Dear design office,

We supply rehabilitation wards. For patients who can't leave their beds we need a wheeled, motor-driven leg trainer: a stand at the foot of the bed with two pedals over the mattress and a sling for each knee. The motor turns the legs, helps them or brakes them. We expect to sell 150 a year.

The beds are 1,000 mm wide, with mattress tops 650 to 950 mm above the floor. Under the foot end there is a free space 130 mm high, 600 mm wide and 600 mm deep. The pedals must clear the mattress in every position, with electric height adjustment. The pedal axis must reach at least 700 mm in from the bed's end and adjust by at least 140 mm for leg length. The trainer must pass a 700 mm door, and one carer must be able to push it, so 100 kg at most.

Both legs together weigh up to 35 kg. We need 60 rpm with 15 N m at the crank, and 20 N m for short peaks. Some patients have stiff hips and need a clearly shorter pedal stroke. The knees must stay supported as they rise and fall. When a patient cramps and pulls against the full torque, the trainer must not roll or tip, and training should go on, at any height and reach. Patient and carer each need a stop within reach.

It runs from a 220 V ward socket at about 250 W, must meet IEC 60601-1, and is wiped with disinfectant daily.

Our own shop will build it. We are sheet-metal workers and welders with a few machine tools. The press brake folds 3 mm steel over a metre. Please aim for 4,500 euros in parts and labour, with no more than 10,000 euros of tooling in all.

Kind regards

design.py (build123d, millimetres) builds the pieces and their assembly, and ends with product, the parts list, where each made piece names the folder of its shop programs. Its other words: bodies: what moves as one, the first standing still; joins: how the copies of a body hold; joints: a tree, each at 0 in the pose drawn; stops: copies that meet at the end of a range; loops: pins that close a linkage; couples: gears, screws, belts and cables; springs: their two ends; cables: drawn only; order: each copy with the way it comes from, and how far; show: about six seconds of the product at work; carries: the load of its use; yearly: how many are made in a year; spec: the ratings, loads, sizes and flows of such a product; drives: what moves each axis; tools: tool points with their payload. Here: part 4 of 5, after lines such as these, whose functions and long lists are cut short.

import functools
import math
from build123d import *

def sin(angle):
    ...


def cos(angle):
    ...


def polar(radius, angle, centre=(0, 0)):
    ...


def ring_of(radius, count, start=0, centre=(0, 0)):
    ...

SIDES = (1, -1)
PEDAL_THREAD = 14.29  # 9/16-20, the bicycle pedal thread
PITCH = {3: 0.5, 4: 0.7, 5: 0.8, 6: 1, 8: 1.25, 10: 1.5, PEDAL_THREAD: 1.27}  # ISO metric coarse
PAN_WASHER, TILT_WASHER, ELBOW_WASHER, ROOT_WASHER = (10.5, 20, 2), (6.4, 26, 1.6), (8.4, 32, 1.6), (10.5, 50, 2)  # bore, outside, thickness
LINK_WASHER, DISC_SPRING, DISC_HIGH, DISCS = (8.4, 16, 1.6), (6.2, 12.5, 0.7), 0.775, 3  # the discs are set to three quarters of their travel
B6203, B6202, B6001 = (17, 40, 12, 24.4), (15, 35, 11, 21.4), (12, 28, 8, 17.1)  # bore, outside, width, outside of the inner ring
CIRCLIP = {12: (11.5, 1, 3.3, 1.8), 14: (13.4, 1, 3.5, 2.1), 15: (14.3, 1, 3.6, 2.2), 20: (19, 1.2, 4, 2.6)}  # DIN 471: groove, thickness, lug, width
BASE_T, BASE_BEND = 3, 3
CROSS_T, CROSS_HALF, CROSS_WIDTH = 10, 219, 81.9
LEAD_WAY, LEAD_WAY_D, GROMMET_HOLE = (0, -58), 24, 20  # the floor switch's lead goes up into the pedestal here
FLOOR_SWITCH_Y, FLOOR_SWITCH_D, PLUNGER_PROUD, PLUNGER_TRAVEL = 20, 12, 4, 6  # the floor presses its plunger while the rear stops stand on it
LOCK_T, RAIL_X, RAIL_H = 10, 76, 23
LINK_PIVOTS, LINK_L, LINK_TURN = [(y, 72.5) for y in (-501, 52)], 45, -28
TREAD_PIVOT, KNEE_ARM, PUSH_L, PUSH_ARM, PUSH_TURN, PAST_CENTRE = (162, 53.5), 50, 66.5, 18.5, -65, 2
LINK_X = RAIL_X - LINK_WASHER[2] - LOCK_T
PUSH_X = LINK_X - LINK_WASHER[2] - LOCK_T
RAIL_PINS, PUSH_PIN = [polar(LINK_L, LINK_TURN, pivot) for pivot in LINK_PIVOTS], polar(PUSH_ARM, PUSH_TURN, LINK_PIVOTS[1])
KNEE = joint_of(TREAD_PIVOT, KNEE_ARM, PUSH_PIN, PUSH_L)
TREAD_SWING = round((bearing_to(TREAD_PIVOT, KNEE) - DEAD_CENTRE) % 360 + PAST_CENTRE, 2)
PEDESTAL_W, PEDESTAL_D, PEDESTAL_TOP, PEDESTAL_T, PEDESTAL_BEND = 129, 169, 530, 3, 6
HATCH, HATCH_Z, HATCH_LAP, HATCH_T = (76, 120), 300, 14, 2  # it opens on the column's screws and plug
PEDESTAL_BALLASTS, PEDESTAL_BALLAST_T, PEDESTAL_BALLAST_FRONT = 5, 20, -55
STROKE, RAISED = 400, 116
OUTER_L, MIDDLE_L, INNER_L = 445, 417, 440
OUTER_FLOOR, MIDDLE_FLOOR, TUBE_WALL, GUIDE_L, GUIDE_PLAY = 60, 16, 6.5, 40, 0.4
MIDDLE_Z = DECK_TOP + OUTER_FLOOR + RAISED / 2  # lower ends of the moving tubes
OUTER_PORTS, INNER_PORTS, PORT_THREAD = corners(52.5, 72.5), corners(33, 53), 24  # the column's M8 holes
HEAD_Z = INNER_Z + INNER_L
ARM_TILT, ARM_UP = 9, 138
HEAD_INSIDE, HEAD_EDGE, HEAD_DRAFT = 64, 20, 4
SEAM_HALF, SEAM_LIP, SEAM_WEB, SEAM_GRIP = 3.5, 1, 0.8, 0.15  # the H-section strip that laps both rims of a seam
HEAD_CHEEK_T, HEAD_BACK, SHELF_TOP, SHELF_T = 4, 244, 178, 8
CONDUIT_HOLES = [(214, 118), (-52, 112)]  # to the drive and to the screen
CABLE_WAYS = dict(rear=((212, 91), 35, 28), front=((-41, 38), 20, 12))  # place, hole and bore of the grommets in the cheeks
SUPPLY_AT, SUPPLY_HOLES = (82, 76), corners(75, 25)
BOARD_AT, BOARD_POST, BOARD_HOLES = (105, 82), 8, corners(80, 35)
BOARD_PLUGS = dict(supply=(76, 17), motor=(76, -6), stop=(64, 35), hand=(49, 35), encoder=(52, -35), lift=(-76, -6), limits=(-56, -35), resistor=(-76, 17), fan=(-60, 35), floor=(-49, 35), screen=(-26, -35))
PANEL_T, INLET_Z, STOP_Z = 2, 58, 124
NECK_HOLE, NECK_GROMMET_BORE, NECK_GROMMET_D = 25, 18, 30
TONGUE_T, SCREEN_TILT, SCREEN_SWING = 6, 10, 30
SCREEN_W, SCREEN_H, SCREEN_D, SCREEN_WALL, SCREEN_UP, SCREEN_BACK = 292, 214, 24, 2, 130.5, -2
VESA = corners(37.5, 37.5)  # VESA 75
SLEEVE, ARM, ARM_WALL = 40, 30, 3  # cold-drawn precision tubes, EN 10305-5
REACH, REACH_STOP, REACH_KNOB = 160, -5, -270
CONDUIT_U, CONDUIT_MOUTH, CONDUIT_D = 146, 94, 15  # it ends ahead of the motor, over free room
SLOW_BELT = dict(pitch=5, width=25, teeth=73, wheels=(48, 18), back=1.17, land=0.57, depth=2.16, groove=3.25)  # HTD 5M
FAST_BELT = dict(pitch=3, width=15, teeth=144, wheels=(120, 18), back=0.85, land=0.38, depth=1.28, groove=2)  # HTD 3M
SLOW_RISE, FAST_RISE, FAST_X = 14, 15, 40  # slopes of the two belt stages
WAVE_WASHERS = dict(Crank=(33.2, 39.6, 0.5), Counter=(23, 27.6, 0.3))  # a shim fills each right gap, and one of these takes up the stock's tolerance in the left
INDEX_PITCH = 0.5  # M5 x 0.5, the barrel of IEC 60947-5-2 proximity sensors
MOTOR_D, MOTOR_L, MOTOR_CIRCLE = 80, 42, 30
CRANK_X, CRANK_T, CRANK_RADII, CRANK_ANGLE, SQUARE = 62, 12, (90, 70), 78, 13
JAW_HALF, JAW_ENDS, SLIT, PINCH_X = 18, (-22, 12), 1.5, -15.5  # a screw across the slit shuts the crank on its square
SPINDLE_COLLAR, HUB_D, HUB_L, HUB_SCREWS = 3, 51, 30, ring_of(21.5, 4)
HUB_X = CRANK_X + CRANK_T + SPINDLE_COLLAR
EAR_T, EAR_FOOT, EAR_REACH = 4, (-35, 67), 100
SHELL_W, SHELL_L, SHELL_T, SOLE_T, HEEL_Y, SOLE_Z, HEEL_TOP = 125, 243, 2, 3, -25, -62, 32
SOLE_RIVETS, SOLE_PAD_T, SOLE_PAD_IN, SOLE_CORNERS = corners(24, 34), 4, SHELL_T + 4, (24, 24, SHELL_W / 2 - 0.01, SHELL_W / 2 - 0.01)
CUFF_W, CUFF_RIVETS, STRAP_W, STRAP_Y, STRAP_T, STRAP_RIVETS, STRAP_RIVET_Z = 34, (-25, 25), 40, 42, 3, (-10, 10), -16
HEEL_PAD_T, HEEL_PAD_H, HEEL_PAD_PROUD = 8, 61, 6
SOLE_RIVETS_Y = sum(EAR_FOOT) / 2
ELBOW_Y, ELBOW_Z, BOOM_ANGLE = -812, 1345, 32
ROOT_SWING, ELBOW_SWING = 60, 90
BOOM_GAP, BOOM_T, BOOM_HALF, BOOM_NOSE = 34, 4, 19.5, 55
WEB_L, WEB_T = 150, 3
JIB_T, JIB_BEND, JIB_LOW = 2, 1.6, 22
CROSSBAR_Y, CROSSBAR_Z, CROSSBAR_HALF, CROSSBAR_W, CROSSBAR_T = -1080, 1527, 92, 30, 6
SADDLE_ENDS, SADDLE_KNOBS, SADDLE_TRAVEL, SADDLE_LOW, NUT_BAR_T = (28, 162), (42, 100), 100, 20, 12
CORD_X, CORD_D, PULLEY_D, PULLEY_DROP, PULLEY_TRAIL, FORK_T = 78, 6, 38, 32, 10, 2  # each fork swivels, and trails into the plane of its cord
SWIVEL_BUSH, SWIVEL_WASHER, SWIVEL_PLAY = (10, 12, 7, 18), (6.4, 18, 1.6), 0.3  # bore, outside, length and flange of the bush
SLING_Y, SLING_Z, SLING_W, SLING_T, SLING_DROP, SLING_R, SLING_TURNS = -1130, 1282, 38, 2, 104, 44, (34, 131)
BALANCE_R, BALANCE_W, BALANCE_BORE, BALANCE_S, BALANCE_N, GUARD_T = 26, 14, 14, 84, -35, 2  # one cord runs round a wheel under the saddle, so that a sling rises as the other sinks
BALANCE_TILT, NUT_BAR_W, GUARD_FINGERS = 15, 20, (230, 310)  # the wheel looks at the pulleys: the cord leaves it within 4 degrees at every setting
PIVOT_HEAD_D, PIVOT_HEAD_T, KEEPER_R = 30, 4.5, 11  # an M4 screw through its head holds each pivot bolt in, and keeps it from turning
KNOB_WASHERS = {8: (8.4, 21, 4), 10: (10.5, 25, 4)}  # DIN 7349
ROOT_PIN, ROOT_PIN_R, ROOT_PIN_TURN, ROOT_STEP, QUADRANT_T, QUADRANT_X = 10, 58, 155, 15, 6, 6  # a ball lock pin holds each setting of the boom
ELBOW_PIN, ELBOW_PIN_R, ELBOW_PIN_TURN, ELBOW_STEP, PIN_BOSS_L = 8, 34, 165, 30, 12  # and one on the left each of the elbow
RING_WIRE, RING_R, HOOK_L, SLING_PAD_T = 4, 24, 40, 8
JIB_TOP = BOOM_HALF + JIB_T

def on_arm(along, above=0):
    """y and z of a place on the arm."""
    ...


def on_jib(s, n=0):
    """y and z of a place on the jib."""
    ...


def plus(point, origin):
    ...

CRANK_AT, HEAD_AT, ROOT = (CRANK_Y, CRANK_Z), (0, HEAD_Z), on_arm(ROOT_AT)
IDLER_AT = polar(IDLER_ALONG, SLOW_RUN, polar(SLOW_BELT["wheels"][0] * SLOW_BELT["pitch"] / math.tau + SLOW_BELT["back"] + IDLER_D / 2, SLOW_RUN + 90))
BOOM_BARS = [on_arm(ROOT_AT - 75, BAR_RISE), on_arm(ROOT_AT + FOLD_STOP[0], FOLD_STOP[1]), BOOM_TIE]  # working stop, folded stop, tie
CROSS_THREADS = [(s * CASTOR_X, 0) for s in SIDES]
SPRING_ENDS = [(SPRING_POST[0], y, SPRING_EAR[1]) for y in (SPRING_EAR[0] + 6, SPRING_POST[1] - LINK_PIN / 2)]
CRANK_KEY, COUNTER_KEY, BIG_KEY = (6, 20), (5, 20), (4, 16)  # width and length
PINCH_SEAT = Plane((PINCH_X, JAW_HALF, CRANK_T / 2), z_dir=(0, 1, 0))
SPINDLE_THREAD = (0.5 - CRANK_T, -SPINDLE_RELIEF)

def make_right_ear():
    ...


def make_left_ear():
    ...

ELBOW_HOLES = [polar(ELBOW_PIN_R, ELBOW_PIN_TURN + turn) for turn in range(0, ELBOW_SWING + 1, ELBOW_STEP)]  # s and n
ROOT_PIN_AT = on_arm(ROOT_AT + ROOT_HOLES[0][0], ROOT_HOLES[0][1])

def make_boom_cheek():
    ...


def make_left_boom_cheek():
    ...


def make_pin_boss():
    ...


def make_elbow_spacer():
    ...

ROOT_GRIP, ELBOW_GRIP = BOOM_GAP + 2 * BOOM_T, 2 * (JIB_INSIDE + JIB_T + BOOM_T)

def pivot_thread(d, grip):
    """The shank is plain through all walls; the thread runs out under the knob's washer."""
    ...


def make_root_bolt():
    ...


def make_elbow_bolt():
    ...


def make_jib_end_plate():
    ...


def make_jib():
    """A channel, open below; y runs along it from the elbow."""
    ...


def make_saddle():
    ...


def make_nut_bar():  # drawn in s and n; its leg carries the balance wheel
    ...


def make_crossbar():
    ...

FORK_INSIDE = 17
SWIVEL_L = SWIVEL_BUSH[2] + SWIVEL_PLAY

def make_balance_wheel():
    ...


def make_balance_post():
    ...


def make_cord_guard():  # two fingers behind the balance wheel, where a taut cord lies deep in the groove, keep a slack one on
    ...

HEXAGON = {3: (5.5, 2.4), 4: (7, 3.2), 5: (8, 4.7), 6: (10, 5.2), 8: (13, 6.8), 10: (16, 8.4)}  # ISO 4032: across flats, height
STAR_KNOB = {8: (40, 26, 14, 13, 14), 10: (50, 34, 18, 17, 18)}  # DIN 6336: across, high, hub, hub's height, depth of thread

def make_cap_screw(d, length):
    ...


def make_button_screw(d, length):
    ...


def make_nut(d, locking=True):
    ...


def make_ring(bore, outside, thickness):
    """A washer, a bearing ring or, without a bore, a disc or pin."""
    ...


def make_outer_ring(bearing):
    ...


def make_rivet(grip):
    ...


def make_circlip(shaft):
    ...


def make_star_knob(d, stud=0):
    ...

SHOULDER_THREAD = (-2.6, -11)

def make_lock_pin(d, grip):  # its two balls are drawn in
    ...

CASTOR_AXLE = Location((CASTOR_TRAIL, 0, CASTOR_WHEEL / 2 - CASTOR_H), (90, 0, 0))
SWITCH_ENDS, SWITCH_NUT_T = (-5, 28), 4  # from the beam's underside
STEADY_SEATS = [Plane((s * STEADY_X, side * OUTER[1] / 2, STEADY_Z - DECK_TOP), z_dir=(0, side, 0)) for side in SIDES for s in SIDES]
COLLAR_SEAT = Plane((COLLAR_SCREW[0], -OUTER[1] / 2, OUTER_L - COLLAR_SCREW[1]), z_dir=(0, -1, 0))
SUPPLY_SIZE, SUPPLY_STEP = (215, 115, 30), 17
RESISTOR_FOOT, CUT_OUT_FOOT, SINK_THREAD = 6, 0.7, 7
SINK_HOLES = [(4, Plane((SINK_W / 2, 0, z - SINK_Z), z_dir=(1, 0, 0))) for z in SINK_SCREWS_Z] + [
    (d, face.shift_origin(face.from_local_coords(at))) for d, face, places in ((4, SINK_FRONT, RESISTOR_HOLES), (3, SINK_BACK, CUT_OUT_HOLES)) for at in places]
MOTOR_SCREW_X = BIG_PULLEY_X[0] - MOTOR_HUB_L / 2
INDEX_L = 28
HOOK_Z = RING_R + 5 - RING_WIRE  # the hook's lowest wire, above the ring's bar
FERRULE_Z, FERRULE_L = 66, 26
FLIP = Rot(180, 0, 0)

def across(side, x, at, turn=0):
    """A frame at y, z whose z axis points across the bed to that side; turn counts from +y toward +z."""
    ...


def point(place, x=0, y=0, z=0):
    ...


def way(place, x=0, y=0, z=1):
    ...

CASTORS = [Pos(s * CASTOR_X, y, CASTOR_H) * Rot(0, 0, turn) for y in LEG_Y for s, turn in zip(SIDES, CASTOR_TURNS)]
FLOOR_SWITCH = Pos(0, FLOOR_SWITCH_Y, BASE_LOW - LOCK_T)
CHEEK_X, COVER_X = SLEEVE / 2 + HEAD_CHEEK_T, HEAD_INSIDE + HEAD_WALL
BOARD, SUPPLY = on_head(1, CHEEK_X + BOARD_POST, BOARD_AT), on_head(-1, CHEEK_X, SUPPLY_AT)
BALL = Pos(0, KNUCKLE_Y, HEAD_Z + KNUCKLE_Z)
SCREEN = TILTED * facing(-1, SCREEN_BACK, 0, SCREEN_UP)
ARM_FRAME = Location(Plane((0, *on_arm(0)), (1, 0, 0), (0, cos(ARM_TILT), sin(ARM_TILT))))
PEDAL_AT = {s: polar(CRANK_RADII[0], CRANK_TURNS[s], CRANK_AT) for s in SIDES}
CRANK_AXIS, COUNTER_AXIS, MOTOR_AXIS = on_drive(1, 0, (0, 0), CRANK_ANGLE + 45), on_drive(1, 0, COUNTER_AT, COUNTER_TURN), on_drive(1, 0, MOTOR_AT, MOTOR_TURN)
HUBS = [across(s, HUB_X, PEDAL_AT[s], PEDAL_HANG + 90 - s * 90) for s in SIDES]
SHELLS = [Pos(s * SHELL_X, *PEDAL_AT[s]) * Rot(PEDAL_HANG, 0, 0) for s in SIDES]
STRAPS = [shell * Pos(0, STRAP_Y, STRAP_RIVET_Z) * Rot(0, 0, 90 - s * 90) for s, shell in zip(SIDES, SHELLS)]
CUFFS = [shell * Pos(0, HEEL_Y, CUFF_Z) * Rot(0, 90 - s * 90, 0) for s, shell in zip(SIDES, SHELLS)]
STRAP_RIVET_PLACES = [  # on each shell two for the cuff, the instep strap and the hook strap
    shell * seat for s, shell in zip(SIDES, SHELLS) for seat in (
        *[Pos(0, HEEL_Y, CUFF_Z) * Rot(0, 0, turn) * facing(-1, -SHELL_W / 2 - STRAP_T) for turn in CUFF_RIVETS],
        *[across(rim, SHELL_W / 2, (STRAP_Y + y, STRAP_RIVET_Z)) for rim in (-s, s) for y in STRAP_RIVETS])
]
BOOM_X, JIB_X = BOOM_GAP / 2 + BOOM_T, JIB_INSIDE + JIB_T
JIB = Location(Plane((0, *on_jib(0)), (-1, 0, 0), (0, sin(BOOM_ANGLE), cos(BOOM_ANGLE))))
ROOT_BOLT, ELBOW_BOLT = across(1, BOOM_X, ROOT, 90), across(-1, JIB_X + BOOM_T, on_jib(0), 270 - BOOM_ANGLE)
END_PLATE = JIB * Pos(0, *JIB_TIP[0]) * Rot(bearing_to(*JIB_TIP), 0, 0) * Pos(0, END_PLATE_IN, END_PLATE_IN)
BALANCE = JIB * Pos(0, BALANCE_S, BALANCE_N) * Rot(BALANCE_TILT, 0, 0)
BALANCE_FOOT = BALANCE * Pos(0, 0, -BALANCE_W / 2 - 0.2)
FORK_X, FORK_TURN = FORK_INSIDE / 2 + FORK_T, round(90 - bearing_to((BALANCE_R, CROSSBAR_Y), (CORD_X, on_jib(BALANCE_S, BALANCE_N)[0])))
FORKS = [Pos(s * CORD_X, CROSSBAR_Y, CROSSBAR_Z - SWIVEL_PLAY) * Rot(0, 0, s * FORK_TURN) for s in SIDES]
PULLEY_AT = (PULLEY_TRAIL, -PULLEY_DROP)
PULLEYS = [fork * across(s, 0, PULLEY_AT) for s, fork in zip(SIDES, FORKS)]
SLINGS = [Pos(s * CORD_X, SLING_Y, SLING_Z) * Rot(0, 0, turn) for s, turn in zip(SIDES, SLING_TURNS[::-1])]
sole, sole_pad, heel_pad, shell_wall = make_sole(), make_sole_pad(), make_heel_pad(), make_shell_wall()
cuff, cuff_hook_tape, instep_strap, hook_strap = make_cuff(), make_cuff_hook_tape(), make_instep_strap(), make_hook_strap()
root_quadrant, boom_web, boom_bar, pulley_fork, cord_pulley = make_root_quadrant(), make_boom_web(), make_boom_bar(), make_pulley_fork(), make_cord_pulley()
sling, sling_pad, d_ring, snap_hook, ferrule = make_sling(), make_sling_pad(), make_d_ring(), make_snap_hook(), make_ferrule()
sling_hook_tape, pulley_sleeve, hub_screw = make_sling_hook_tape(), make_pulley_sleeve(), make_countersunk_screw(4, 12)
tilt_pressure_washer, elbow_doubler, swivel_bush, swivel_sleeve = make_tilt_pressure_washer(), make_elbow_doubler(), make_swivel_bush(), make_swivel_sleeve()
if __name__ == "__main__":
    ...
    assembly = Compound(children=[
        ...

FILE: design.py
        *[hub * Pos(0, 0, z) * make_outer_ring(B6202) for hub in HUBS for z in (0, HUB_L - B6202[2])],  # Pedal bearing outer
        *[hub * Pos(0, 0, HUB_L + 0.05) * make_circlip(B6202[0]) for hub in HUBS],  # Pedal circlip
        HUBS[0] * Pos(0, 0, HUB_L) * make_right_ear(),  # Right ear-1
        HUBS[1] * Pos(0, 0, HUB_L) * make_left_ear(),  # Left ear-1
        *[hub * Pos(x, y, HUB_L + EAR_T) * hub_screw for hub in HUBS for x, y in HUB_SCREWS],  # Ear screw
        *[shell * Pos(0, 0, SOLE_Z - SOLE_T) * sole for shell in SHELLS],  # Sole
        *[shell * Pos(0, HEEL_Y, SOLE_Z) * shell_wall for shell in SHELLS],  # Shell wall
        *[shell * Pos(0, 0, SOLE_Z) * sole_pad for shell in SHELLS],  # Sole pad
        *[shell * Pos(x, SOLE_RIVETS_Y + y, SOLE_Z) * make_rivet(SOLE_T + EAR_T) for shell in SHELLS for x, y in SOLE_RIVETS],  # Sole rivet
        *[shell * Pos(0, HEEL_Y, HEEL_TOP + HEEL_PAD_PROUD - HEEL_PAD_H / 2) * heel_pad for shell in SHELLS],  # Heel pad
        *[place * cuff for place in CUFFS],  # Cuff
        *[place * cuff_hook_tape for place in CUFFS],  # Cuff hook tape
        *[place * instep_strap for place in STRAPS],  # Instep strap
        *[place * Rot(0, 0, 180) * hook_strap for place in STRAPS],  # Hook strap
        *[place * make_rivet(SHELL_T + STRAP_T) for place in STRAP_RIVET_PLACES],  # Strap rivet
        *[across(1, x, ROOT, ARM_TILT) * root_quadrant for x in (QUADRANT_X, -QUADRANT_X - QUADRANT_T)],  # Root quadrant
        across(1, BOOM_GAP / 2, ROOT) * make_boom_cheek(),  # Boom cheek-1
        across(1, -BOOM_X, ROOT) * make_left_boom_cheek(),  # Left boom cheek-1
        *[JIB * Pos(0, s - WEB_L / 2, n) * boom_web for s, n in ((-30, BOOM_HALF - WEB_T), (0, -BOOM_HALF))],  # Boom web
        *[across(1, -BOOM_GAP / 2, at) * boom_bar for at in BOOM_BARS],  # Boom bar
        *[across(s, BOOM_X, at) * make_button_screw(6, 16) for s in SIDES for at in BOOM_BARS],  # Boom screw
        *[across(s, ARM / 2, ROOT) * make_ring(*ROOT_WASHER) for s in SIDES],  # Root washer
        ROOT_BOLT * make_root_bolt(),  # Root bolt-1
        across(-1, BOOM_X, ROOT) * make_ring(*KNOB_WASHERS[10]),  # Root knob washer-1
        across(-1, BOOM_X + KNOB_WASHERS[10][2], ROOT) * make_star_knob(10),  # Root knob-1
        across(-1, BOOM_X, ROOT_PIN_AT, 90 + ARM_TILT) * make_lock_pin(ROOT_PIN, 45),  # Root pin-1
        across(1, -BOOM_GAP / 2, on_jib(0)) * make_elbow_spacer(),  # Elbow spacer-1
        *[across(s, BOOM_X, on_jib(0)) * make_ring(*ELBOW_WASHER) for s in SIDES],  # Elbow washer
        ELBOW_BOLT * make_elbow_bolt(),  # Elbow bolt-1
        *[bolt * Pos(KEEPER_R, 0, PIVOT_HEAD_T) * make_button_screw(4, 8) for bolt in (ROOT_BOLT, ELBOW_BOLT)],  # Keeper screw
        across(1, JIB_X + BOOM_T, on_jib(0)) * make_ring(*KNOB_WASHERS[8]),  # Elbow knob washer-1
        across(1, JIB_X + BOOM_T + KNOB_WASHERS[8][2], on_jib(0)) * make_star_knob(8),  # Elbow knob-1
        JIB * make_jib(),  # Jib-1
        *[across(s, JIB_X, on_jib(0), 270 - BOOM_ANGLE) * elbow_doubler for s in SIDES],  # Elbow doubler
        END_PLATE * make_jib_end_plate(),  # Jib end plate-1
        across(-1, JIB_X, on_jib(*ELBOW_HOLES[0])) * make_pin_boss(),  # Pin boss-1
        across(-1, JIB_X + PIN_BOSS_L, on_jib(*ELBOW_HOLES[0]), -BOOM_ANGLE) * make_lock_pin(ELBOW_PIN, 20),  # Elbow pin-1
        Pos(0, CROSSBAR_Y, CROSSBAR_Z) * make_crossbar(),  # Crossbar-1
        JIB * make_saddle(),  # Saddle-1
        JIB * across(1, -NUT_BAR_W / 2, (0, 0)) * make_nut_bar(),  # Nut bar-1
        *[JIB * Pos(0, y, JIB_TOP + JIB_T) * make_star_knob(8, 16) for y in SADDLE_KNOBS],  # Saddle knob
        BALANCE_FOOT * make_balance_post(),  # Balance post-1
        BALANCE * make_balance_wheel(),  # Balance wheel-1
        BALANCE_FOOT * Pos(0, 0, -GUARD_T) * make_cord_guard(),  # Cord guard-1
        BALANCE_FOOT * Pos(0, 0, -GUARD_T) * FLIP * make_cap_screw(8, 30),  # Balance screw-1
        *[Pos(s * CORD_X, CROSSBAR_Y, CROSSBAR_Z + CROSSBAR_T) * swivel_bush for s in SIDES],  # Swivel bush
        *[fork * pulley_fork for fork in FORKS],  # Pulley fork
        *[fork * swivel_sleeve for fork in FORKS],  # Swivel sleeve
        *[fork * Pos(0, 0, SWIVEL_L) * make_ring(*SWIVEL_WASHER) for fork in FORKS],  # Swivel washer
        *[fork * Pos(0, 0, -FORK_T) * FLIP * make_button_screw(6, 20) for fork in FORKS],  # Fork screw
        *[fork * Pos(0, 0, SWIVEL_L + SWIVEL_WASHER[2]) * make_nut(6) for fork in FORKS],  # Fork nut
        *[place * cord_pulley for place in PULLEYS],  # Cord pulley
        *[place * Pos(0, 0, -FORK_INSIDE / 2) * pulley_sleeve for place in PULLEYS],  # Pulley sleeve
        *[place * Pos(0, 0, FORK_X) * make_button_screw(6, 30) for place in PULLEYS],  # Pulley axle
        *[place * FLIP * Pos(0, 0, FORK_X) * make_nut(6) for place in PULLEYS],  # Pulley nut
        *[place * d_ring for place in SLINGS],  # Sling ring
        *[place * sling for place in SLINGS],  # Sling
        *[place * sling_hook_tape for place in SLINGS],  # Sling hook tape
        *[place * sling_pad for place in SLINGS],  # Sling pad
        *[place * Pos(0, 0, HOOK_Z) * snap_hook for place in SLINGS],  # Snap hook
        *[place * Pos(0, -CORD_D / 2, FERRULE_Z) * Rot(0, 0, 90) * ferrule for place in SLINGS],  # Ferrule
    ])


# ---------------------------------------------------------------- the product

STEEL, STRONG_STEEL, SHAFT_STEEL, BAR_STEEL = "mild steel S235", "structural steel S355", "steel C45", "free-cutting steel 11SMnPb30"
ALUMINIUM, SHEET_ALUMINIUM, ACETAL = "aluminium 6061-T6", "aluminium 5052-H32", "acetal (POM)"
GREY, ZINC, GOLD = "#b2b4b0 paint", "zinc steel", "#a08c4c zinc steel"
X, Y, Z = [1, 0, 0], [0, 1, 0], [0, 0, 1]


def made(material, finish, *names):
    return {name: {"folder": name.lower().replace(" ", "_"), "material": material, "finish": finish} for name in names}


def standard(size, *names):
    return {name: {"bought": size} for name in names}


def bought(what, material, finish, grams, *threads, **more):
    return {"bought": what, "material": material, "finish": finish, "grams": grams, **({"threads": list(threads)} if threads else {}), **more}


def thread(male, d, z0, z1, at=(0, 0), pitch=None):
    return {"male": male, "d": d, "pitch": pitch or PITCH[d], "from": [*at, z0], "to": [*at, z1]}


def thread_at(d, seat, depth):
    return {"male": False, "d": d, "pitch": PITCH[d], "from": point(Location(seat)), "to": point(Location(seat), z=-depth)}


def shoulder_screw(length, grams):
    return bought(f"shoulder screw 8 x {length}, M6, ISO 7379, 12.9", "alloy steel", "blackened steel", grams, thread(True, 6, *SHOULDER_THREAD))


def lock_pin(d, grip, grams):
    return bought(f"ball lock pin {d} x {grip}, T-handle with a release plunger", "stainless steel, aluminium handle", "black plastic", grams)


def wave_washer(kind, bearing, newtons, grams):
    return bought("wave spring washer for bearing {3}, {1} x {0} x {2}, {4} N".format(*WAVE_WASHERS[kind], bearing, newtons), "spring steel", "blackened spring steel", grams, flexible=True)


def standoff(d, length, stud):
    return bought(f"male-female hexagon standoff M{d} x {length} + {stud}", "brass", "brass", round(0.022 * d * d * length, 1), thread(True, d, 0, -stud), thread(False, d, length, length - min(length - 2, 2.5 * d)))


def star_knob(d, stud=0):
    what = f"star knob {STAR_KNOB[d][0]}, " + (f"M{d}x{stud} stud" if stud else f"M{d} threaded bush") + ", DIN 6336"
    return bought(what, "pa6, glass-filled", "black plastic", 3 * d, thread(True, d, 0, -stud) if stud else thread(False, d, 0, STAR_KNOB[d][4]))


def circlip(shaft):
    root, thick = CIRCLIP[shaft][:2]
    return bought(f"shaft circlip DIN 471 {shaft} x {thick}, groove {root} x {thick + 0.1:.1f}", "spring steel", "blackened spring steel", shaft / 20, flexible=True)


def friction_washer(size):
    return bought("friction washer {1} x {0} x {2}, moulded brake lining".format(*size), "phenolic", "dark grey plastic", round((size[1] ** 2 - size[0] ** 2) * size[2] / 670, 1))


def rubber_grommet(panel, hole=GROMMET_HOLE, bore=15):
    return bought(f"rubber grommet for a {hole} mm hole, {hole} x {bore}, {panel} mm panel", "rubber", "black rubber", round(hole * (panel + 4) / 60, 1), flexible=True)


def seam_profile(length, finish):
    return bought(f"H-section joint strip for 2.5 mm sheet, {2 * SEAM_HALF:g} wide, 60 Shore A, {length} long", "silicone rubber", finish, round(length / 48, 1), flexible=True)


def heavy_washer(d, grams):
    return bought("thick washer DIN 7349 M{}, {} x {} x {}".format(d, *KNOB_WASHERS[d]), "steel", ZINC, grams)


def key(width, length):
    return bought(f"parallel key DIN6885 A {width} x {width} x {length}, steel C45", SHAFT_STEEL, "steel", round(width * width * length / 135, 1))


def pulley(belt, which, bore, grams, *threads):
    return bought(f"timing pulley HTD {belt['pitch']}M, {belt['wheels'][which]} teeth, {belt['width']} mm belt, bore {bore}", "aluminium 6061", "aluminium", grams, *threads)


def timing_belt(belt, grams):
    what = f"timing belt round-tooth {belt['pitch']} mm, {belt['width']} wide, endless, {belt['teeth'] * belt['pitch']} long, {belt['teeth']} teeth"
    return bought(what, "rubber", "black rubber", grams, flexible=True)


CASTOR = "swivel castor 50 x 20, 65 high, M10 x 10 stem, 60 kg"
COLUMN = "three-stage lifting column actuator for medical furniture, gear motor and self-locking lead screw, 400 stroke, 2500 N, 1000 N m, 24 V 120 W, limit switches and encoder"
CRANK_MOTOR = "brushless flat motor 80 mm, 24 V 100 W, 1100 rpm, 0.9 N m, Hall sensors and 2000 count encoder"
COOLER = "cooling aggregate 38 x 38 x 75 with fan 24 V 2 W, 0.7 K/W"
HAND_SWITCH = "hand-held stop switch, latching, 2 NC, 24 V 2 A, with a holding magnet, 2.5 m coiled lead"
STOP_BUTTON = "mushroom stop button, latching, 22 mm hole, 2 NC, 24 V 3 A"
PLUNGER_SWITCH = "sealed plunger switch M12 x 1, IP67, 1 NO, 24 V 0.5 A, closes at 2 of 6 mm travel, with lead"
SOCKET_GX = "round panel socket M16, 14 pins, 60 V 3 A"
SLING_HOOK = "snap hook with a D-ring for 38 mm webbing, 45 kg"
COMPUTER = "open-frame touch panel computer 10.6 inch, 24 V 10 W, VESA 75"

PIECES = {
    **made(STEEL, GREY, "Base deck", "Nose plate", "Tail plate", "Tail cover", "Leg", "Cross bar", "Spine", "Column plate", "Tread plate", "Toe tab", "Tread arm", "Upper ballast", "Lower ballast"),
    **made(STEEL, GREY, "Pedestal front", "Pedestal back", "Pedestal foot", "Pedestal ballast", "Pedestal deck", "Hatch cover"),
    **made(STRONG_STEEL, GREY, "Lock rail", "Front lock beam", "Rear lock beam"),
    **made(STRONG_STEEL, ZINC, "Lock link", "Push link", "Tilt pressure washer"),
    **made(STRONG_STEEL, GREY, "Head plate", "Right head cheek", "Left head cheek", "Shelf", "Rear panel", "Arm sleeve", "Clamp boss", "Handle post", "Arm", "Stop block", "Tongue", "Screen bracket"),
    **made(STRONG_STEEL, GREY, "Root quadrant", "Boom cheek", "Left boom cheek", "Boom web", "Jib", "Jib end plate", "Elbow doubler", "Pin boss", "Crossbar", "Saddle"),
    **made(STEEL, ZINC, "Steady shim", "Right drive plate", "Left drive plate", "Nut bar", "Pulley fork", "Cord guard"),
    **made(BAR_STEEL, ZINC, "Lock axle", "Axle sleeve", "Pulley spacer", "Eccentric", "Boom bar", "Elbow spacer", "Pulley sleeve", "Swivel sleeve", "Balance post"),
    **made("spring steel", "spring steel", "Lock spring"),
    **made(SHAFT_STEEL, "blackened steel", "Crankshaft", "Countershaft", "Root bolt", "Elbow bolt"),
    **made("alloy steel 42CrMo4", "blackened steel", "Spindle", "Left spindle"),
    **made(STRONG_STEEL, GOLD, "Crank", "Left crank"),
    **made(ALUMINIUM, "#a08c4c anodised aluminium", "Pedal hub"),
    **made(ALUMINIUM, "aluminium", "Crank housing", "Counter housing", "Knuckle"),
    **made(SHEET_ALUMINIUM, GREY, "Right ear", "Left ear", "Screen back"),
    **made(SHEET_ALUMINIUM, "black paint", "Sole", "Shell wall"),
    **made(ACETAL, "white plastic", "Lock spacer", "Idler", "Cord pulley"),
    **made(ACETAL, "black plastic", "Balance wheel"),
    **made("PTFE", "white plastic", "Slide strip"),
    **made("PA12", "white plastic", "Guide bush", "Tail slider"),
    **made("ABS V0", "#a6a7a8 plastic", "Right head cover", "Left head cover", "Head vent hood"),  # they house the mains
    **made("ABS", "#a6a7a8 plastic", "Right drive cover", "Left drive cover", "Drive vent hood", "Bezel"),
    **made("fabric", "black fabric", "Cuff", "Cuff hook tape", "Instep strap", "Hook strap", "Sling", "Sling hook tape"),
    **made("foam", "black foam", "Sole pad", "Heel pad", "Sling pad"),
    **made("FR4", "green plastic", "Controller board"),
    **standard("ISO4762 M3x6", "Board screw", "Cut-out screw"),
    **standard("ISO4762 M3x20", "Terminal screw"),
    **standard("ISO4762 M4x6", "Earth screw"),
    **standard("ISO4762 M4x8", "Supply screw"),
    **standard("ISO4762 M4x10", "Counter housing screw", "Sink screw"),
    **standard("ISO4762 M4x12", "Resistor screw"),
    **standard("ISO4762 M5x10", "Crank housing screw", "Reach stop screw"),
    **standard("ISO4762 M5x12", "Crank motor screw"),
    **standard("ISO4762 M6x20", "Handle screw"),
    **standard("ISO4762 M6x25", "Tilt screw"),
    **standard("ISO4762 M6x30", "Pinch screw"),
    **standard("ISO4762 M6x60", "Idler bolt"),
    **standard("ISO4762 M8x10", "Pan stop screw"),
    **standard("ISO4762 M8x30", "Column screw", "Head screw", "Balance screw"),
    **standard("ISO4762 M8x50", "Drive bolt"),
    **standard("ISO4762 M10x30", "Pedestal screw"),
    **standard("ISO7380 M4x6", "Collar screw"),
    **standard("ISO7380 M4x8", "Hatch screw", "Keeper screw"),
    **standard("ISO7380 M4x10", "Head cover screw", "Drive cover screw", "Screen screw"),
    **standard("ISO7380 M5x10", "Steady screw"),
    **standard("ISO7380 M6x16", "Boom screw", "Lock axle screw"),
    **standard("ISO7380 M6x20", "Fork screw"),
    **standard("ISO7380 M6x30", "Pulley axle"),
    **standard("ISO7380 M8x16", "Crank screw"),
    **standard("ISO10642 M4x12", "Ear screw"),
    **standard("ISO4026 M4x4", "Bush screw"),
    **standard("ISO4026 M4x5", "Motor pulley screw"),
    **standard("ISO4026 M6x6", "Tilt lock screw"),
    **standard("ISO4032 M3", "Terminal nut"),
    **standard("ISO7040 M6", "Tie nut", "Fork nut", "Pulley nut"),
    **standard("ISO7040 M8", "Drive nut"),
    **standard("ISO7040 M10", "Pan nut"),
    **standard("NYLON M10", "Pan washer"),
    **standard("NYLON M8", "Push link washer", "Rail washer"),
    **standard("RIVET 4x7", "Sole rivet"),
    **standard("RIVET 4x5", "Strap rivet"),
    **standard("MAGNET 6x3", "Index magnet"),
    **standard("BEARING 6001", "Counter bearing inner", "Counter bearing outer"),
    **standard("BEARING 6202", "Pedal bearing inner", "Pedal bearing outer"),
    **standard("BEARING 6203", "Crank bearing inner", "Crank bearing outer"),
    "Big pulley circlip": circlip(12),
    "Pedal circlip": circlip(B6202[0]),
    **{name: circlip(14) for name in ("Lock circlip", "Counter circlip")},
    "Crank circlip": circlip(20),
    "Big pulley key": key(*BIG_KEY),
    "Counter key": key(*COUNTER_KEY),
    "Crank key": key(*CRANK_KEY),
    "Crank washer": bought("large washer DIN 9021 M8, 8.4 x 24 x 2", "steel", ZINC, 6),
    "Root knob washer": heavy_washer(10, 12.7),
    "Elbow knob washer": heavy_washer(8, 9.1),
    "Swivel washer": bought("large or penny washer ISO7093 M6, 18 x 1.6, zinc steel", "steel", ZINC, 2.8),
    "Swivel bush": bought("flanged composite bush 10 x 12 x 7, flange 18", "mild steel strip with sintered bronze and PTFE lining", "tin-plated steel", 2.87),
    "Earth washer": bought("serrated lock washer DIN 6798 A M4, 4.3 x 8 x 0.5", "spring steel", ZINC, 0.15),
    "Tilt washer": friction_washer(TILT_WASHER),
    "Elbow washer": friction_washer(ELBOW_WASHER),
    "Root washer": friction_washer(ROOT_WASHER),
    "Pan pin": bought("hardened dowel pin 5 m6 x 30, steel, ISO 8734", "hardened steel, 60 HRC", "ground steel", 4.6),
    "Rail pin": bought("hardened dowel pin 8 m6 x 20, steel, ISO 8734", "hardened steel, 60 HRC", "ground steel", 7.9),
    "Push link screw": shoulder_screw(12, 11.9),
    "Spring post": shoulder_screw(20, 15.1),
    "Root pin": lock_pin(ROOT_PIN, 45, 58),
    "Elbow pin": lock_pin(ELBOW_PIN, 20, 36),
    "Disc spring": bought("disc spring DIN 2093 A, 12.5 x 6.2 x 0.7, 660 N", "spring steel", "blackened spring steel", 0.51),
    "Crank shim": bought("support ring DIN 988, 28 x 40 x 2", "steel", "steel", 10),
    "Counter shim": bought("shim ring DIN 988, 20 x 28 x 1.5", "steel", "steel", 3.5),
    "Crank wave washer": wave_washer("Crank", 6203, 70, 1.4),
    "Counter wave washer": wave_washer("Counter", 6001, 40, 0.43),
    "Head standoff": standoff(4, 40, 8),
    "Board standoff": standoff(3, BOARD_POST, 6),
    "Drive standoff": standoff(4, 35, 5),
    "Reach knob": star_knob(8, 20),
    "Saddle knob": star_knob(8, 16),
    "Elbow knob": star_knob(8),
    "Root knob": star_knob(10),
    "Handle": bought("bow handle, 100 between centres, for M6 screws", "pa6, glass-filled", "black plastic", 55),
    "Castor head": bought(CASTOR, "steel", ZINC, 35, thread(True, 10, 0, 10)),
    "Castor fork": bought(CASTOR, "steel", ZINC, 55),
    "Castor wheel": bought(CASTOR, "polypropylene, rubber tread", "black plastic", 38),
    "Floor stop": bought("levelling foot 22, M8 x 10, rubber shoe, 100 kg", "steel, rubber shoe", "black plastic", 22, thread(True, 8, 0, LOCK_T)),
    "Floor switch": bought(PLUNGER_SWITCH, "brass, nickel plated", "nickel", 18, thread(True, FLOOR_SWITCH_D, *SWITCH_ENDS, pitch=1)),
    "Floor plunger": bought(PLUNGER_SWITCH, "stainless steel 304", "steel", 3),
    "Floor switch nut": bought("panel nut M12 x 1", "brass, nickel plated", "nickel", 4.5, thread(False, FLOOR_SWITCH_D, 0, SWITCH_NUT_T, pitch=1)),
    "Terminal block": bought("terminal strip, 2 poles, 1.5 mm2, 250 V 6 A, for an M3 screw", "pa66", "white plastic", 5),
    "Gland": bought("cable gland M16, 5 to 9 mm cable", "pa6", "black plastic", 8, thread(True, 16, 0, -8, pitch=1.5)),
    "Gland nut": bought("lock nut M16 x 1.5 for a cable gland", "pa6", "black plastic", 1.3, thread(False, 16, 0, 5, pitch=1.5)),
    "Outer tube": bought(COLUMN, "aluminium, steel drive", "#a8a4a2 anodised aluminium", 5900, *[thread(False, 8, 0, PORT_THREAD, at) for at in OUTER_PORTS], *[thread_at(5, seat, TUBE_WALL) for seat in STEADY_SEATS], thread_at(4, COLLAR_SEAT, TUBE_WALL)),
    "Middle tube": bought(COLUMN, "aluminium, steel drive", "#a8a4a2 anodised aluminium", 3300),
    "Inner tube": bought(COLUMN, "aluminium", "#a8a4a2 anodised aluminium", 2700, *[thread(False, 8, INNER_L, INNER_L - PORT_THREAD, at) for at in INNER_PORTS]),
    "Outer collar": bought(COLUMN, "pa6", "white plastic", 38),
    "Middle collar": bought(COLUMN, "pa6", "white plastic", 32),
    "Column plug": bought("moulded column plug, 8 contacts, 24 V 8 A, snap-in", "pvc", "black plastic", 14),
    "Power supply": bought("enclosed medical power supply 24 V 350 W, 14.6 A, IEC 60601-1, 2 MOPP, 4 kV, leakage under 100 uA, 215 x 115 x 30", "aluminium", "aluminium", 760, *[thread(False, 4, 0, 5, at) for at in SUPPLY_HOLES]),
    "Brake sink": bought(COOLER, "aluminium", "aluminium", 200, *[thread_at(d, seat, SINK_THREAD) for d, seat in SINK_HOLES]),
    "Brake fan": bought(COOLER, "pbt", "black plastic", 30),
    "Brake resistor": bought("thick-film power resistor SOT-227, 6.8 ohm 100 W", "ceramic, copper base", "black plastic", 30),
    "Brake cut-out": bought("thermal cut-out with a fixed flange, opens at 100 C, 10 A", "phenolic, aluminium cap", "black plastic", 6),
    "Hand stop": bought(HAND_SWITCH, "abs", "grey plastic", 85),
    "Hand stop button": bought(HAND_SWITCH, "pa6", "red plastic", 6),
    "Earth terminal": bought("ring terminal M4, 1.5 mm2", "copper, tinned", "tin", 0.8),
    "Mains inlet": bought("IEC C14 mains inlet, 250 V 10 A, with two-pole switch and two 4 A fuses, snap-in", "pa6", "black plastic", 28),
    "Stop button": bought(STOP_BUTTON, "pa6", "red plastic", 28, thread(True, 22, -0.5, -16, pitch=1.5)),
    "Stop contacts": bought(STOP_BUTTON, "pa6", "grey plastic", 32, thread(False, 22, -PANEL_T, -16, pitch=1.5)),
    "Lift socket": bought(SOCKET_GX, "zinc alloy, nickel plated", "nickel", 11, thread(True, 16, 0, 11.5, pitch=1)),
    "Socket nut": bought("panel nut M16 x 1", "brass, nickel plated", "nickel", 1.6, thread(False, 16, 0, 2.6, pitch=1)),
    "Lift plug": bought("round cable plug M16, 14 contacts, 60 V 3 A, with boot", "zinc alloy", "black plastic", 18, thread(False, 16, 5.5, 11.6, pitch=1)),
    "Hand socket": bought("round panel socket M16, 4 pins, 60 V 5 A", "zinc alloy, nickel plated", "nickel", 10, thread(True, 16, 0, 11.5, pitch=1)),
    "Hand plug": bought("round cable plug M16, 4 contacts, 60 V 5 A, with boot", "zinc alloy", "black plastic", 17, thread(False, 16, 5.5, 11.6, pitch=1)),
    "Head grommet": rubber_grommet(2.5),
    "Neck grommet": rubber_grommet(2.5, NECK_HOLE, NECK_GROMMET_BORE),
    "Deck grommet": rubber_grommet(BASE_T),
    "Top seam strip": seam_profile(320, "#a6a7a8 rubber"),
    "Rear seam strip": seam_profile(60, "#a6a7a8 rubber"),
    "Nose seam strip": seam_profile(555, "#8a8b8c rubber"),
    "Tail seam strip": seam_profile(165, "#8a8b8c rubber"),
    "Screen grommet": rubber_grommet(SCREEN_WALL),
    "Rear cheek grommet": rubber_grommet(HEAD_CHEEK_T, *CABLE_WAYS["rear"][1:]),
    "Front cheek grommet": rubber_grommet(HEAD_CHEEK_T, *CABLE_WAYS["front"][1:]),
    "Conduit ring": bought("retaining ring for 15 mm conduit, snaps shut", "pa66", "black plastic", 1),
    "Panel computer": bought(COMPUTER, "aluminium", "black plastic", 850, *[thread(False, 4, 0, 7, at) for at in VESA]),
    "Touch glass": bought(COMPUTER, "glass", "#d5def5 plastic", 90),
    "Crank motor": bought(CRANK_MOTOR, "steel and aluminium", "black paint", 950, *[thread(False, 5, 0, -9, at) for at in ring_of(MOTOR_CIRCLE, 4)]),
    "Crank motor shaft": bought(CRANK_MOTOR, SHAFT_STEEL, "steel", 25),
    "Index sensor": bought("Hall proximity sensor M5 x 0.5, 5 V, NPN", "stainless steel 304", "steel", 6, thread(True, 5, 0, INDEX_L, pitch=INDEX_PITCH)),
    "Index nut": bought("hexagon nut M5 x 0.5", "stainless steel 304", "steel", 1.3, thread(False, 5, 0, HEXAGON[5][1], pitch=INDEX_PITCH)),
    "Crank pulley": pulley(SLOW_BELT, 0, "20, keyway", 270),
    "Counter pulley": pulley(SLOW_BELT, 1, "14, keyway", 27),
    "Big pulley": pulley(FAST_BELT, 0, "12, keyway", 175),
    "Motor pulley": pulley(FAST_BELT, 1, 8, 10, {"male": False, "d": 4, "pitch": PITCH[4], "from": [4, 0, MOTOR_SCREW_X - FAST_X], "to": [9, 0, MOTOR_SCREW_X - FAST_X]}),
    "Slow belt": timing_belt(SLOW_BELT, 32),
    "Fast belt": timing_belt(FAST_BELT, 14),
    "Sling ring": bought(SLING_HOOK, "steel", ZINC, 12),
    "Snap hook": bought(SLING_HOOK, "steel", ZINC, 9),
    "Ferrule": bought("double ferrule for 6 mm cord", "aluminium", "aluminium", 5),
}

for spindle_name, crank_name in (("Spindle", "Crank"), ("Left spindle", "Left crank")):
    PIECES[spindle_name]["threads"] = [thread(True, PEDAL_THREAD, *SPINDLE_THREAD)]
    PIECES[crank_name]["threads"] = [thread(False, PEDAL_THREAD, 0, CRANK_T, (r, 0)) for r in CRANK_RADII] + [thread_at(6, PINCH_SEAT.offset(-JAW_HALF - SLIT / 2), JAW_HALF - SLIT / 2)]
for bolt_name, size, grip in (("Root bolt", 10, ROOT_GRIP), ("Elbow bolt", 8, ELBOW_GRIP)):
    PIECES[bolt_name]["threads"] = [thread(True, size, *pivot_thread(size, grip))]
PIECES["Cross bar"]["threads"] = [thread(False, 10, 0, CROSS_T, at) for at in CROSS_THREADS]


def one(*names):
    return [f"{name}-1" for name in names]


def some(name, first, last=None):
    """Copies first to last, or so many from the first."""
    return [f"{name}-{k}" for k in (range(first, last + 1) if last else range(1, first + 1))]


def half(name, count, k):
    """The right (1) or left (2) half of a piece's copies."""
    return some(name, (k - 1) * count // 2 + 1, k * count // 2)


def back(v):
    return [-u for u in v]


HANDS = {1: ("right", "Right", 1), 2: ("left", "Left", -1)}
ALONG_ARM, ABOVE_ARM, ALONG_JIB, ABOVE_JIB, SCREEN_FRONT = way(ARM_FRAME), way(ARM_FRAME, 0, -1, 0), way(JIB, 0, 1, 0), way(JIB), way(SCREEN)
CRANKS, SPINDLES, BOOM_CHEEKS = one("Crank", "Left crank"), one("Spindle", "Left spindle"), one("Boom cheek", "Left boom cheek")
CORD_DROP, CORD_SWING = 160, 60  # from where a cord hangs plumb to its ring; what the balance wheel gives each way
PIN_PULL = dict(root=58, elbow=32)

BODIES = {
    "frame": one("Base deck"),
    **{f"castor {k}": [f"Castor fork-{k}"] for k in range(1, 5)},
    **{f"wheel {k}": [f"Castor wheel-{k}"] for k in range(1, 5)},
    "tread": one("Tread plate", "Toe tab") + some("Tread arm", 2) + some("Push link screw", 3, 4) + some("Push link washer", 3, 4),
    **{f"lock link {k}": [f"Lock link-{k}"] + [f"Push link {part}-{k - 2}" for part in ("screw", "washer") if k > 2] for k in range(1, 5)},
    **{f"push link {k}": [f"Push link-{k}"] for k in HANDS},
    "lock frame": one("Front lock beam", "Rear lock beam", "Floor switch") + some("Floor switch nut", 2) + some("Lock rail", 2) + some("Rail pin", 4) + some("Rail washer", 4) + some("Floor stop", 5),
    "floor plunger": one("Floor plunger"),
    "middle stage": one("Middle tube", "Middle collar"),
    "head": one("Inner tube", "Head plate", "Right head cheek", "Left head cheek", "Shelf", "Rear panel", "Arm sleeve", "Clamp boss", "Reach knob", "Guide bush", "Bush screw", "Power supply", "Controller board",
                "Brake sink", "Brake fan", "Brake resistor", "Brake cut-out", "Mains inlet", "Stop button", "Stop contacts", "Right head cover", "Left head cover", "Handle", "Lift socket", "Lift plug", "Hand socket", "Hand plug")
    + one("Top seam strip", "Rear seam strip", "Neck grommet", "Head vent hood") + some("Head screw", 4) + some("Supply screw", 4) + some("Board standoff", 4) + some("Board screw", 4) + some("Head standoff", 6) + some("Head cover screw", 6)
    + [copy for name in ("Slide strip", "Sink screw", "Resistor screw", "Cut-out screw", "Earth washer", "Earth terminal", "Earth screw", "Socket nut", "Handle post", "Head grommet", "Handle screw", "Pan stop screw",
                         "Rear cheek grommet", "Front cheek grommet", "Conduit ring") for copy in some(name, 2)],
    "knuckle": one("Knuckle", "Pan nut", "Pan pin", "Tilt screw", "Tilt lock screw") + some("Tilt pressure washer", 2) + some("Pan washer", 2) + some("Tilt washer", 2) + some("Disc spring", DISCS),
    "screen": one("Tongue", "Screen bracket", "Screen back", "Panel computer", "Touch glass", "Bezel", "Screen grommet") + some("Screen screw", 4) + ["Conduit ring-3"],
    "arm": one("Arm", "Stop block", "Tail slider", "Reach stop screw", "Right drive plate", "Left drive plate", "Eccentric", "Index sensor", "Index nut", "Slow belt", "Fast belt", "Crank motor", "Right drive cover", "Left drive cover")
    + one("Idler bolt", "Tie nut", "Crank shim", "Counter shim", "Crank wave washer", "Counter wave washer", "Nose seam strip", "Tail seam strip", "Drive vent hood") + some("Slide strip", 3, 4) + some("Root quadrant", 2) + [f"Earth {part}-3" for part in ("washer", "terminal", "screw")]
    + some("Drive bolt", 3) + some("Drive nut", 3) + some("Crank housing", 2) + some("Crank housing screw", 6) + some("Crank bearing outer", 2) + some("Counter housing", 2)
    + some("Counter housing screw", 6) + some("Counter bearing outer", 2) + some("Crank motor screw", 4) + some("Drive standoff", 6) + some("Drive cover screw", 6) + ["Conduit ring-4"],
    "idler": one("Idler"),
    "crank": one("Crankshaft", "Crank key", "Crank pulley", "Index magnet") + some("Crank bearing inner", 2) + some("Crank circlip", 2) + CRANKS + some("Crank washer", 2) + some("Crank screw", 2) + SPINDLES
    + some("Pinch screw", 2) + some("Pedal bearing inner", 4) + some("Pedal circlip", 2),
    "countershaft": one("Countershaft", "Counter key", "Counter pulley", "Pulley spacer", "Big pulley key", "Big pulley", "Big pulley circlip") + some("Counter bearing inner", 2) + some("Counter circlip", 2),
    "rotor": one("Crank motor shaft", "Motor pulley", "Motor pulley screw"),
    **{f"{hand} pedal": [f"{Hand} ear-1"] + [f"{name}-{k}" for name in ("Pedal hub", "Sole", "Shell wall", "Sole pad", "Heel pad", "Cuff", "Cuff hook tape", "Instep strap", "Hook strap")]
       + half("Pedal bearing outer", 4, k) + half("Ear screw", 8, k) + half("Sole rivet", 8, k) + half("Strap rivet", 12, k) for k, (hand, Hand, _) in HANDS.items()},
    "boom": one("Root bolt", "Keeper screw", "Root knob washer", "Root knob", "Elbow spacer") + BOOM_CHEEKS + some("Boom web", 2) + some("Boom bar", 3) + some("Boom screw", 6) + some("Root washer", 2),
    "root pin": one("Root pin"),
    "jib": one("Jib", "Jib end plate", "Pin boss", "Crossbar", "Elbow bolt", "Elbow knob washer", "Elbow knob") + ["Keeper screw-2"] + some("Elbow doubler", 2) + some("Elbow washer", 2) + some("Swivel bush", 2),
    "elbow pin": one("Elbow pin"),
    "saddle": one("Saddle", "Nut bar", "Balance post", "Cord guard", "Balance screw") + some("Saddle knob", 2),
    "balance wheel": one("Balance wheel"),
    **{f"{hand} fork": [f"{name}-{k}" for name in ("Pulley fork", "Swivel sleeve", "Swivel washer", "Fork screw", "Fork nut", "Pulley sleeve", "Pulley axle", "Pulley nut")] for k, (hand, _, _) in HANDS.items()},
    **{f"{hand} cord pulley": [f"Cord pulley-{k}"] for k, (hand, _, _) in HANDS.items()},
    **{f"{hand} hook": [f"{name}-{k}" for name in ("Sling ring", "Snap hook", "Ferrule")] for k, (hand, _, _) in HANDS.items()},
    **{f"{hand} sling": [f"Sling-{k}", f"Sling hook tape-{k}", f"Sling pad-{k}"] for k, (hand, _, _) in HANDS.items()},
}


def joined(how, piece, *others):
    return [[other, piece, how] for other in others]


JOINS = [
    *joined("weld", "Base deck-1", *one("Spine", "Column plate", "Tail cover"), *some("Nose plate", 2), *some("Tail plate", 2), *some("Leg", 4), *some("Cross bar", 2)),
    *joined("weld", "Column plate-1", "Spine-1"),
    *[[f"Leg-{k}", f"Cross bar-{(k + 1) // 2}", "weld"] for k in range(1, 5)],
    *joined("weld", "Cross bar-2", *some("Upper ballast", 2), *some("Lower ballast", 3)),
    *joined("weld", "Pedestal front-1", *one("Pedestal back", "Pedestal foot", "Pedestal deck")),
    *joined("weld", "Pedestal back-1", *one("Pedestal foot", "Pedestal deck")),
    *joined("weld", "Pedestal front-1", *some("Pedestal ballast", PEDESTAL_BALLASTS)),
    *joined("weld", "Tread plate-1", "Toe tab-1", *some("Tread arm", 2)),
    *[join for rail in some("Lock rail", 2) for join in joined("weld", rail, *one("Front lock beam", "Rear lock beam"))],
    *[[f"Rail pin-{k}", f"Lock rail-{2 - k % 2}", "press"] for k in range(1, 5)],
    ["Column plug-1", "Outer tube-1", "press"],
    ["Hand stop-1", "Pedestal back-1", "magnet"],
    *[join for cheek in one("Right head cheek", "Left head cheek") for join in joined("weld", cheek, *one("Head plate", "Shelf", "Rear panel", "Arm sleeve"))],
    *joined("weld", "Right head cheek-1", *some("Handle post", 2)),
    ["Clamp boss-1", "Arm sleeve-1", "weld"],
    *joined("weld", "Arm-1", "Stop block-1", *some("Root quadrant", 2)),
    ["Mains inlet-1", "Rear panel-1", "snap"],
    ["Pan pin-1", "Knuckle-1", "press"],
    ["Screen bracket-1", "Tongue-1", "weld"],
    ["Touch glass-1", "Panel computer-1", "glue"],
    ["Bezel-1", "Panel computer-1", "glue"],
    ["Index magnet-1", "Crank pulley-1", "glue"],
    ["Head vent hood-1", "Left head cover-1", "glue"],
    ["Drive vent hood-1", "Left drive cover-1", "glue"],
    *[[f"{kind} bearing inner-{k}", shaft, "press"] for kind, shaft in (("Crank", "Crankshaft-1"), ("Counter", "Countershaft-1")) for k in HANDS],
    *joined("clamp", "Crankshaft-1", *CRANKS),
    *[[f"Pedal bearing {ring}-{k}", seats[(k - 1) // 2], "press"] for ring, seats in (("inner", SPINDLES), ("outer", some("Pedal hub", 2))) for k in range(1, 5)],
    *[[f"{a}-{k}", f"{b}-{k}", how] for a, b, how in (("Shell wall", "Sole", "weld"), ("Sole pad", "Sole", "glue"), ("Heel pad", "Shell wall", "glue"), ("Cuff hook tape", "Cuff", "sew"), ("Sling hook tape", "Sling", "sew"), ("Sling pad", "Sling", "glue"))
      for k in HANDS],
    *[[rivet, f"{name}-{k}", "stake"] for k in HANDS for n, rivet in enumerate(half("Strap rivet", 12, k)[2:]) for name in (("Instep strap", "Hook strap")[n // 2], "Shell wall")],
    *[[web, cheek, "weld"] for web in some("Boom web", 2) for cheek in BOOM_CHEEKS],
    *joined("weld", "Jib-1", *one("Crossbar", "Jib end plate", "Pin boss"), *some("Elbow doubler", 2)),
    *joined("press", "Crossbar-1", *some("Swivel bush", 2)),
]


def joint(name, kind, on, moves, at, axis, span=None, **more):
    return {"name": name, "type": kind, "on": on, "moves": moves, "at": list(at), "axis": axis, **({"range": span} if span else {}), **more}


LIFT_RANGE = [-RAISED, STROKE - RAISED]
LINK_TOPS, LINK_ENDS = ([(s * LINK_X, *at) for at in places for s in SIDES] for places in (LINK_PIVOTS, RAIL_PINS))
JOINTS = [
    *[joint(f"castor {k}", "hinge", "frame", f"castor {k}", point(place), Z) for k, place in enumerate(CASTORS, 1)],
    *[joint(f"wheel {k}", "hinge", f"castor {k}", f"wheel {k}", point(place * CASTOR_AXLE), Y) for k, place in enumerate(CASTORS, 1)],
    joint("floor lock", "hinge", "frame", "tread", (0, *TREAD_PIVOT), back(X), [0, TREAD_SWING], holds_by=["Lock spring-1", "Lock rail-1"]),  # trodden down to park, and lifted by its toe tab
    *[joint(f"lock link {k}", "hinge", "frame", f"lock link {k}", at, X) for k, at in enumerate(LINK_TOPS, 1)],
    *[joint(f"push link {k}", "hinge", "tread", f"push link {k}", (s * PUSH_X, *KNEE), X) for k, (_, _, s) in HANDS.items()],
    joint("lock frame", "hinge", "lock link 3", "lock frame", LINK_ENDS[2], X),
    joint("floor switch", "slide", "lock frame", "floor plunger", point(FLOOR_SWITCH), Z, [0, PLUNGER_TRAVEL], holds_by="load"),
    joint("middle stage", "slide", "frame", "middle stage", (0, 0, MIDDLE_Z), Z, [end / 2 for end in LIFT_RANGE]),
    joint("lift", "slide", "frame", "head", (0, 0, HEAD_Z), Z, LIFT_RANGE),
    joint("screen pan", "hinge", "head", "knuckle", point(BALL), Z, [-90, 90], holds_by=["Pan washer-1", "Shelf-1"]),
    joint("screen tilt", "hinge", "knuckle", "screen", point(BALL), X, [SCREEN_TILT - SCREEN_SWING, SCREEN_TILT + SCREEN_SWING], holds_by=["Tilt washer-1", "Tongue-1"]),
    joint("reach", "slide", "head", "arm", (0, *on_arm(REACH_KNOB)), ALONG_ARM, [0, REACH], holds_by=["Reach knob-1", "Arm-1"]),
    joint("crank", "hinge", "arm", "crank", (0, *CRANK_AT), X),
    joint("countershaft", "hinge", "arm", "countershaft", point(COUNTER_AXIS), X),
    joint("rotor", "hinge", "arm", "rotor", point(MOTOR_AXIS), X),
    joint("idler", "hinge", "arm", "idler", (0, *plus(IDLER_AT, CRANK_AT)), X),
    *[joint(f"{hand} pedal", "hinge", "crank", f"{hand} pedal", (s * HUB_X, *PEDAL_AT[s]), X, holds_by="hand") for hand, _, s in HANDS.values()],
    *[joint(f"{name} pin", "slide", on, f"{name} pin", (-JIB_X, *at), back(X), [0, PIN_PULL[name]], comes_out=True) for name, on, at in (("root", "boom", ROOT_PIN_AT), ("elbow", "jib", on_jib(*ELBOW_HOLES[0])))],
    joint("boom", "hinge", "arm", "boom", (0, *ROOT), back(X), [0, ROOT_SWING], after={"root pin": PIN_PULL["root"]}, holds_by=["Root pin-1", "Root quadrant-2"]),
    joint("elbow", "hinge", "boom", "jib", (0, *on_jib(0)), back(X), [0, ELBOW_SWING], after={"elbow pin": PIN_PULL["elbow"]}, holds_by=["Elbow pin-1", "Left boom cheek-1"]),
    joint("saddle", "slide", "jib", "saddle", point(JIB, 0, SADDLE_KNOBS[0], JIB_TOP), ALONG_JIB, [0, SADDLE_TRAVEL], holds_by=["Nut bar-1", "Jib-1"]),
    joint("balance wheel", "hinge", "saddle", "balance wheel", point(BALANCE), way(BALANCE)),
    *[joint(f"{hand} fork", "hinge", "jib", f"{hand} fork", point(FORKS[k - 1]), Z, holds_by="load") for k, (hand, _, _) in HANDS.items()],
    *[joint(f"{hand} cord pulley", "hinge", f"{hand} fork", f"{hand} cord pulley", point(PULLEYS[k - 1]), way(FORKS[k - 1], 1, 0, 0)) for k, (hand, _, _) in HANDS.items()],
    *[joint(f"{hand} cord", "slide", "jib", f"{hand} hook", (s * CORD_X, SLING_Y, SLING_Z + FERRULE_Z), back(Z), [-CORD_SWING, CORD_SWING], slack=True, holds_by="load") for hand, _, s in HANDS.values()],
    *[joint(f"{hand} sling", "ball", f"{hand} hook", f"{hand} sling", (s * CORD_X, SLING_Y, SLING_Z), Z, slack=True) for hand, _, s in HANDS.values()],
]

STOPS = [
    {"joint": "floor lock", "at": 0, "between": one("Rear lock beam", "Base deck")},
    {"joint": "floor lock", "at": TREAD_SWING, "between": ["Tread arm-1", "Cross bar-2"]},
    *[{"joint": "floor switch", "at": end, "between": one("Floor plunger", "Floor switch")} for end in (0, PLUNGER_TRAVEL)],
    *[{"joint": "lift", "at": end, "between": one("Inner tube", "Middle tube")} for end in LIFT_RANGE],
    *[{"joint": "screen pan", "at": s * 90, "between": ["Pan pin-1", f"Pan stop screw-{k}"]} for k, (_, _, s) in HANDS.items()],
    *[{"joint": "screen tilt", "at": SCREEN_TILT + s * SCREEN_SWING, "between": one("Tongue", "Knuckle")} for s in SIDES],
    *[{"joint": "reach", "at": end, "between": one("Reach stop screw", "Arm sleeve")} for end in (0, REACH)],
    *[{"joint": "boom", "at": end, "between": [f"Boom bar-{k}", "Arm-1"]} for k, end in enumerate((0, ROOT_SWING), 1)],
    *[{"joint": "elbow", "at": end, "between": one("Jib", "Boom cheek")} for end in (0, ELBOW_SWING)],
    *[{"joint": "saddle", "at": end, "between": [f"Saddle knob-{k}", "Jib-1"]} for k, end in enumerate((0, SADDLE_TRAVEL), 1)],
]

LOOPS = [
    *[{"between": [f"push link {k}", f"lock link {k + 2}"], "at": [s * PUSH_X, *PUSH_PIN], "axis": X} for k, (_, _, s) in HANDS.items()],
    *[{"between": ["lock frame", f"lock link {k}"], "at": list(LINK_ENDS[k - 1]), "axis": X} for k in (1, 2, 4)],
]

SPRINGS = [{"copy": f"Lock spring-{k}", **{word: [body, [s * x, y, z]] for word, body, (x, y, z) in zip(("from", "to"), ("lock frame", "frame"), SPRING_ENDS)}} for k, (_, _, s) in HANDS.items()]

COUPLES = [
    {"follows": "middle stage", "drive": "lift", "ratio": 0.5, "between": one("Middle tube", "Inner tube"), "unit": True},
    {"follows": "countershaft", "drive": "crank", "between": one("Counter pulley", "Crank pulley"), "belt": "Slow belt-1", "ratio": SLOW_BELT["wheels"][0] / SLOW_BELT["wheels"][1]},
    {"follows": "rotor", "drive": "countershaft", "between": one("Motor pulley", "Big pulley"), "belt": "Fast belt-1"},  # 120 to 18 teeth
    {"follows": "left cord", "drive": "right cord", "ratio": -1, "cable": True},
]


def cable(d, finish, *through):
    return {"d": d, "finish": finish, "through": [[body, [round(v, 2) for v in at], *heading] for body, at, *heading in through]}


def in_head(x, y, z, *heading):
    return "head", (x, y, HEAD_Z + z), *heading


def in_drive(x, u, v, *heading):
    return "arm", (x, *plus((u, v), CRANK_AT)), *heading


def in_conduit(y=0, z=0, x=0, u=0):
    """The way of the drive's conduit; a lead enters it y and z beside its axis, and leaves it x and u beside it."""
    return [in_head(CONDUIT_END, *plus(CONDUIT_HOLES[0], (y, z)), back(X)), in_head(-HEAD_INSIDE - 4, *CONDUIT_HOLES[0], back(X)), in_head(-114, 226, 186, Z), in_head(-110, 168, 262, back(Y)),
            in_head(-50, -46, 184), in_head(-40, -218, 130), ("arm", (-42, -447, 1112)), ("arm", (-58, -570, 1135)), ("arm", (-46, -655, 1205)), ("arm", (-22, -722, 1232), back(Y)),
            in_drive(0, CONDUIT_U, 118, back(Z)), in_drive(x, CONDUIT_U + u, CONDUIT_MOUTH, back(Z))]


def at_plug(name, up=11):
    return "head", point(BOARD, *BOARD_PLUGS[name], up), back(X)


def at_terminal(k):
    """The supply's terminals count from the bottom: L, N, earth, three times 0 V, three times 24 V."""
    return in_head(-CHEEK_X - 13, SUPPLY_AT[0] + SUPPLY_SIZE[0] / 2 - 2.5, SUPPLY_AT[1] + 9.5 * (k - 5), back(Y))


def cord():
    """From the right hook over its pulley, round the balance wheel, and over the left pulley to its hook."""
    def to_hook(k):
        hand, _, s = HANDS[k]
        return [*[("saddle", point(BALANCE, -s * BALANCE_R * cos(turn), -BALANCE_R * sin(turn)), way(BALANCE, -s * sin(turn), cos(turn), 0)) for turn in (68, 40, 12)],
                *[(f"{hand} fork", point(FORKS[k - 1], 0, *polar(PULLEY_D / 2 - CORD_D / 2, turn, PULLEY_AT)), way(FORKS[k - 1], 0, -sin(turn), cos(turn))) for turn in (48, 96, 142)],
                ("jib", (s * CORD_X, SLING_Y, SLING_Z + CORD_DROP), back(Z)), (f"{hand} hook", point(SLINGS[k - 1], 0, 0, FERRULE_Z + FERRULE_L), back(Z))]

    return cable(CORD_D, CORD, *[(body, at, back(heading)) for body, at, heading in reversed(to_hook(1))], *to_hook(2))


def cord_end(k):
    """The cord's eye round the hook, and its tail."""
    hook, place, eye = f"{HANDS[k][0]} hook", SLINGS[k - 1], HOOK_Z + HOOK_L - RING_WIRE
    path = [((0, 0, FERRULE_Z + FERRULE_L), back(Z)), ((0, 0, FERRULE_Z), back(Z)), ((0, 5, eye), back(Z)), ((0, 0, eye - 5), way(place, 0, -1, 0)), ((0, -CORD_D, FERRULE_Z), Z), ((0, -CORD_D, FERRULE_Z + FERRULE_L), Z), ((0, -24, 156), Z)]
    return cable(CORD_D, CORD, *[(hook, point(place, *at), heading) for at, heading in path])


# Mains, 220 V, 0.8 A rated and 1.1 A at peak torque: inlet with a fuse in each pole and a switch to the medical supply, each core sleeved.
# Earth: from the inlet to its own screw on a bare spot of the right cheek; from a second screw to the supply, and through the drive conduit to the left drive plate.
# 24 V, 14.6 A: supply to J1 of the controller board, fuse F1; it feeds the 5 V converter (1 A), the gate drivers' 12 V converter (0.1 A), the screen computer (J8, 0.5 A) and the brake's fan (J10, 0.1 A).
# 24 V drive rail, 12 A: through relays K1 and K2 in series; K1 closes first and charges the rail through K3 and a 5 W wirewound resistor.
# Each relay's coil current passes one contact of the stop button (J2) and one of the patient's hand stop (J9), K3's the same two as K2's; the processor reads both loops and tries the relays at each start.
# Floor switch, 40 mA: it feeds both loops, so that no drive runs on the castors, and both are cut when the rear stops lift 2 mm; J12, two pins of the lift socket, two cores that leave the lead at the column's plug, and the terminal block on the hatch.
# Crank motor, 5.5 A rated and 7.5 A peak: the bridges of drivers U4 to U6, J3, three cores of 1.5 mm2 in the drive conduit; two phase currents are read at 0.2 V/A, and a comparator shuts the bridges over 8 A.
# Its Hall sensors and encoder and the crank's index sensor, 5 V: J4, a screened cable in the same conduit.
# Pull-downs on the four enables keep all five bridges off while the processor is in reset.
# Column, 4.5 A rated and 6.5 A peak: the bridges of drivers U7 and U8, J5, the lead, and three pins of the lift socket for each core; its encoder and end signals: J6, six more pins. Its own limit switches cut its motor.
# Brake resistor, 3.9 A: chopper Q13, J7, in series with its thermal cut-out. The column locks itself, and neither drive has a brake.
BLACK, RED, BLUE, BROWN, GREEN = (f"{colour} plastic" for colour in ("black", "red", "blue", "brown", "green"))
GLAND_Y, CONDUIT_END, CORD = PEDESTAL_D / 2 + HATCH_T, 10 - HEAD_INSIDE, "#d8d6cc fabric"
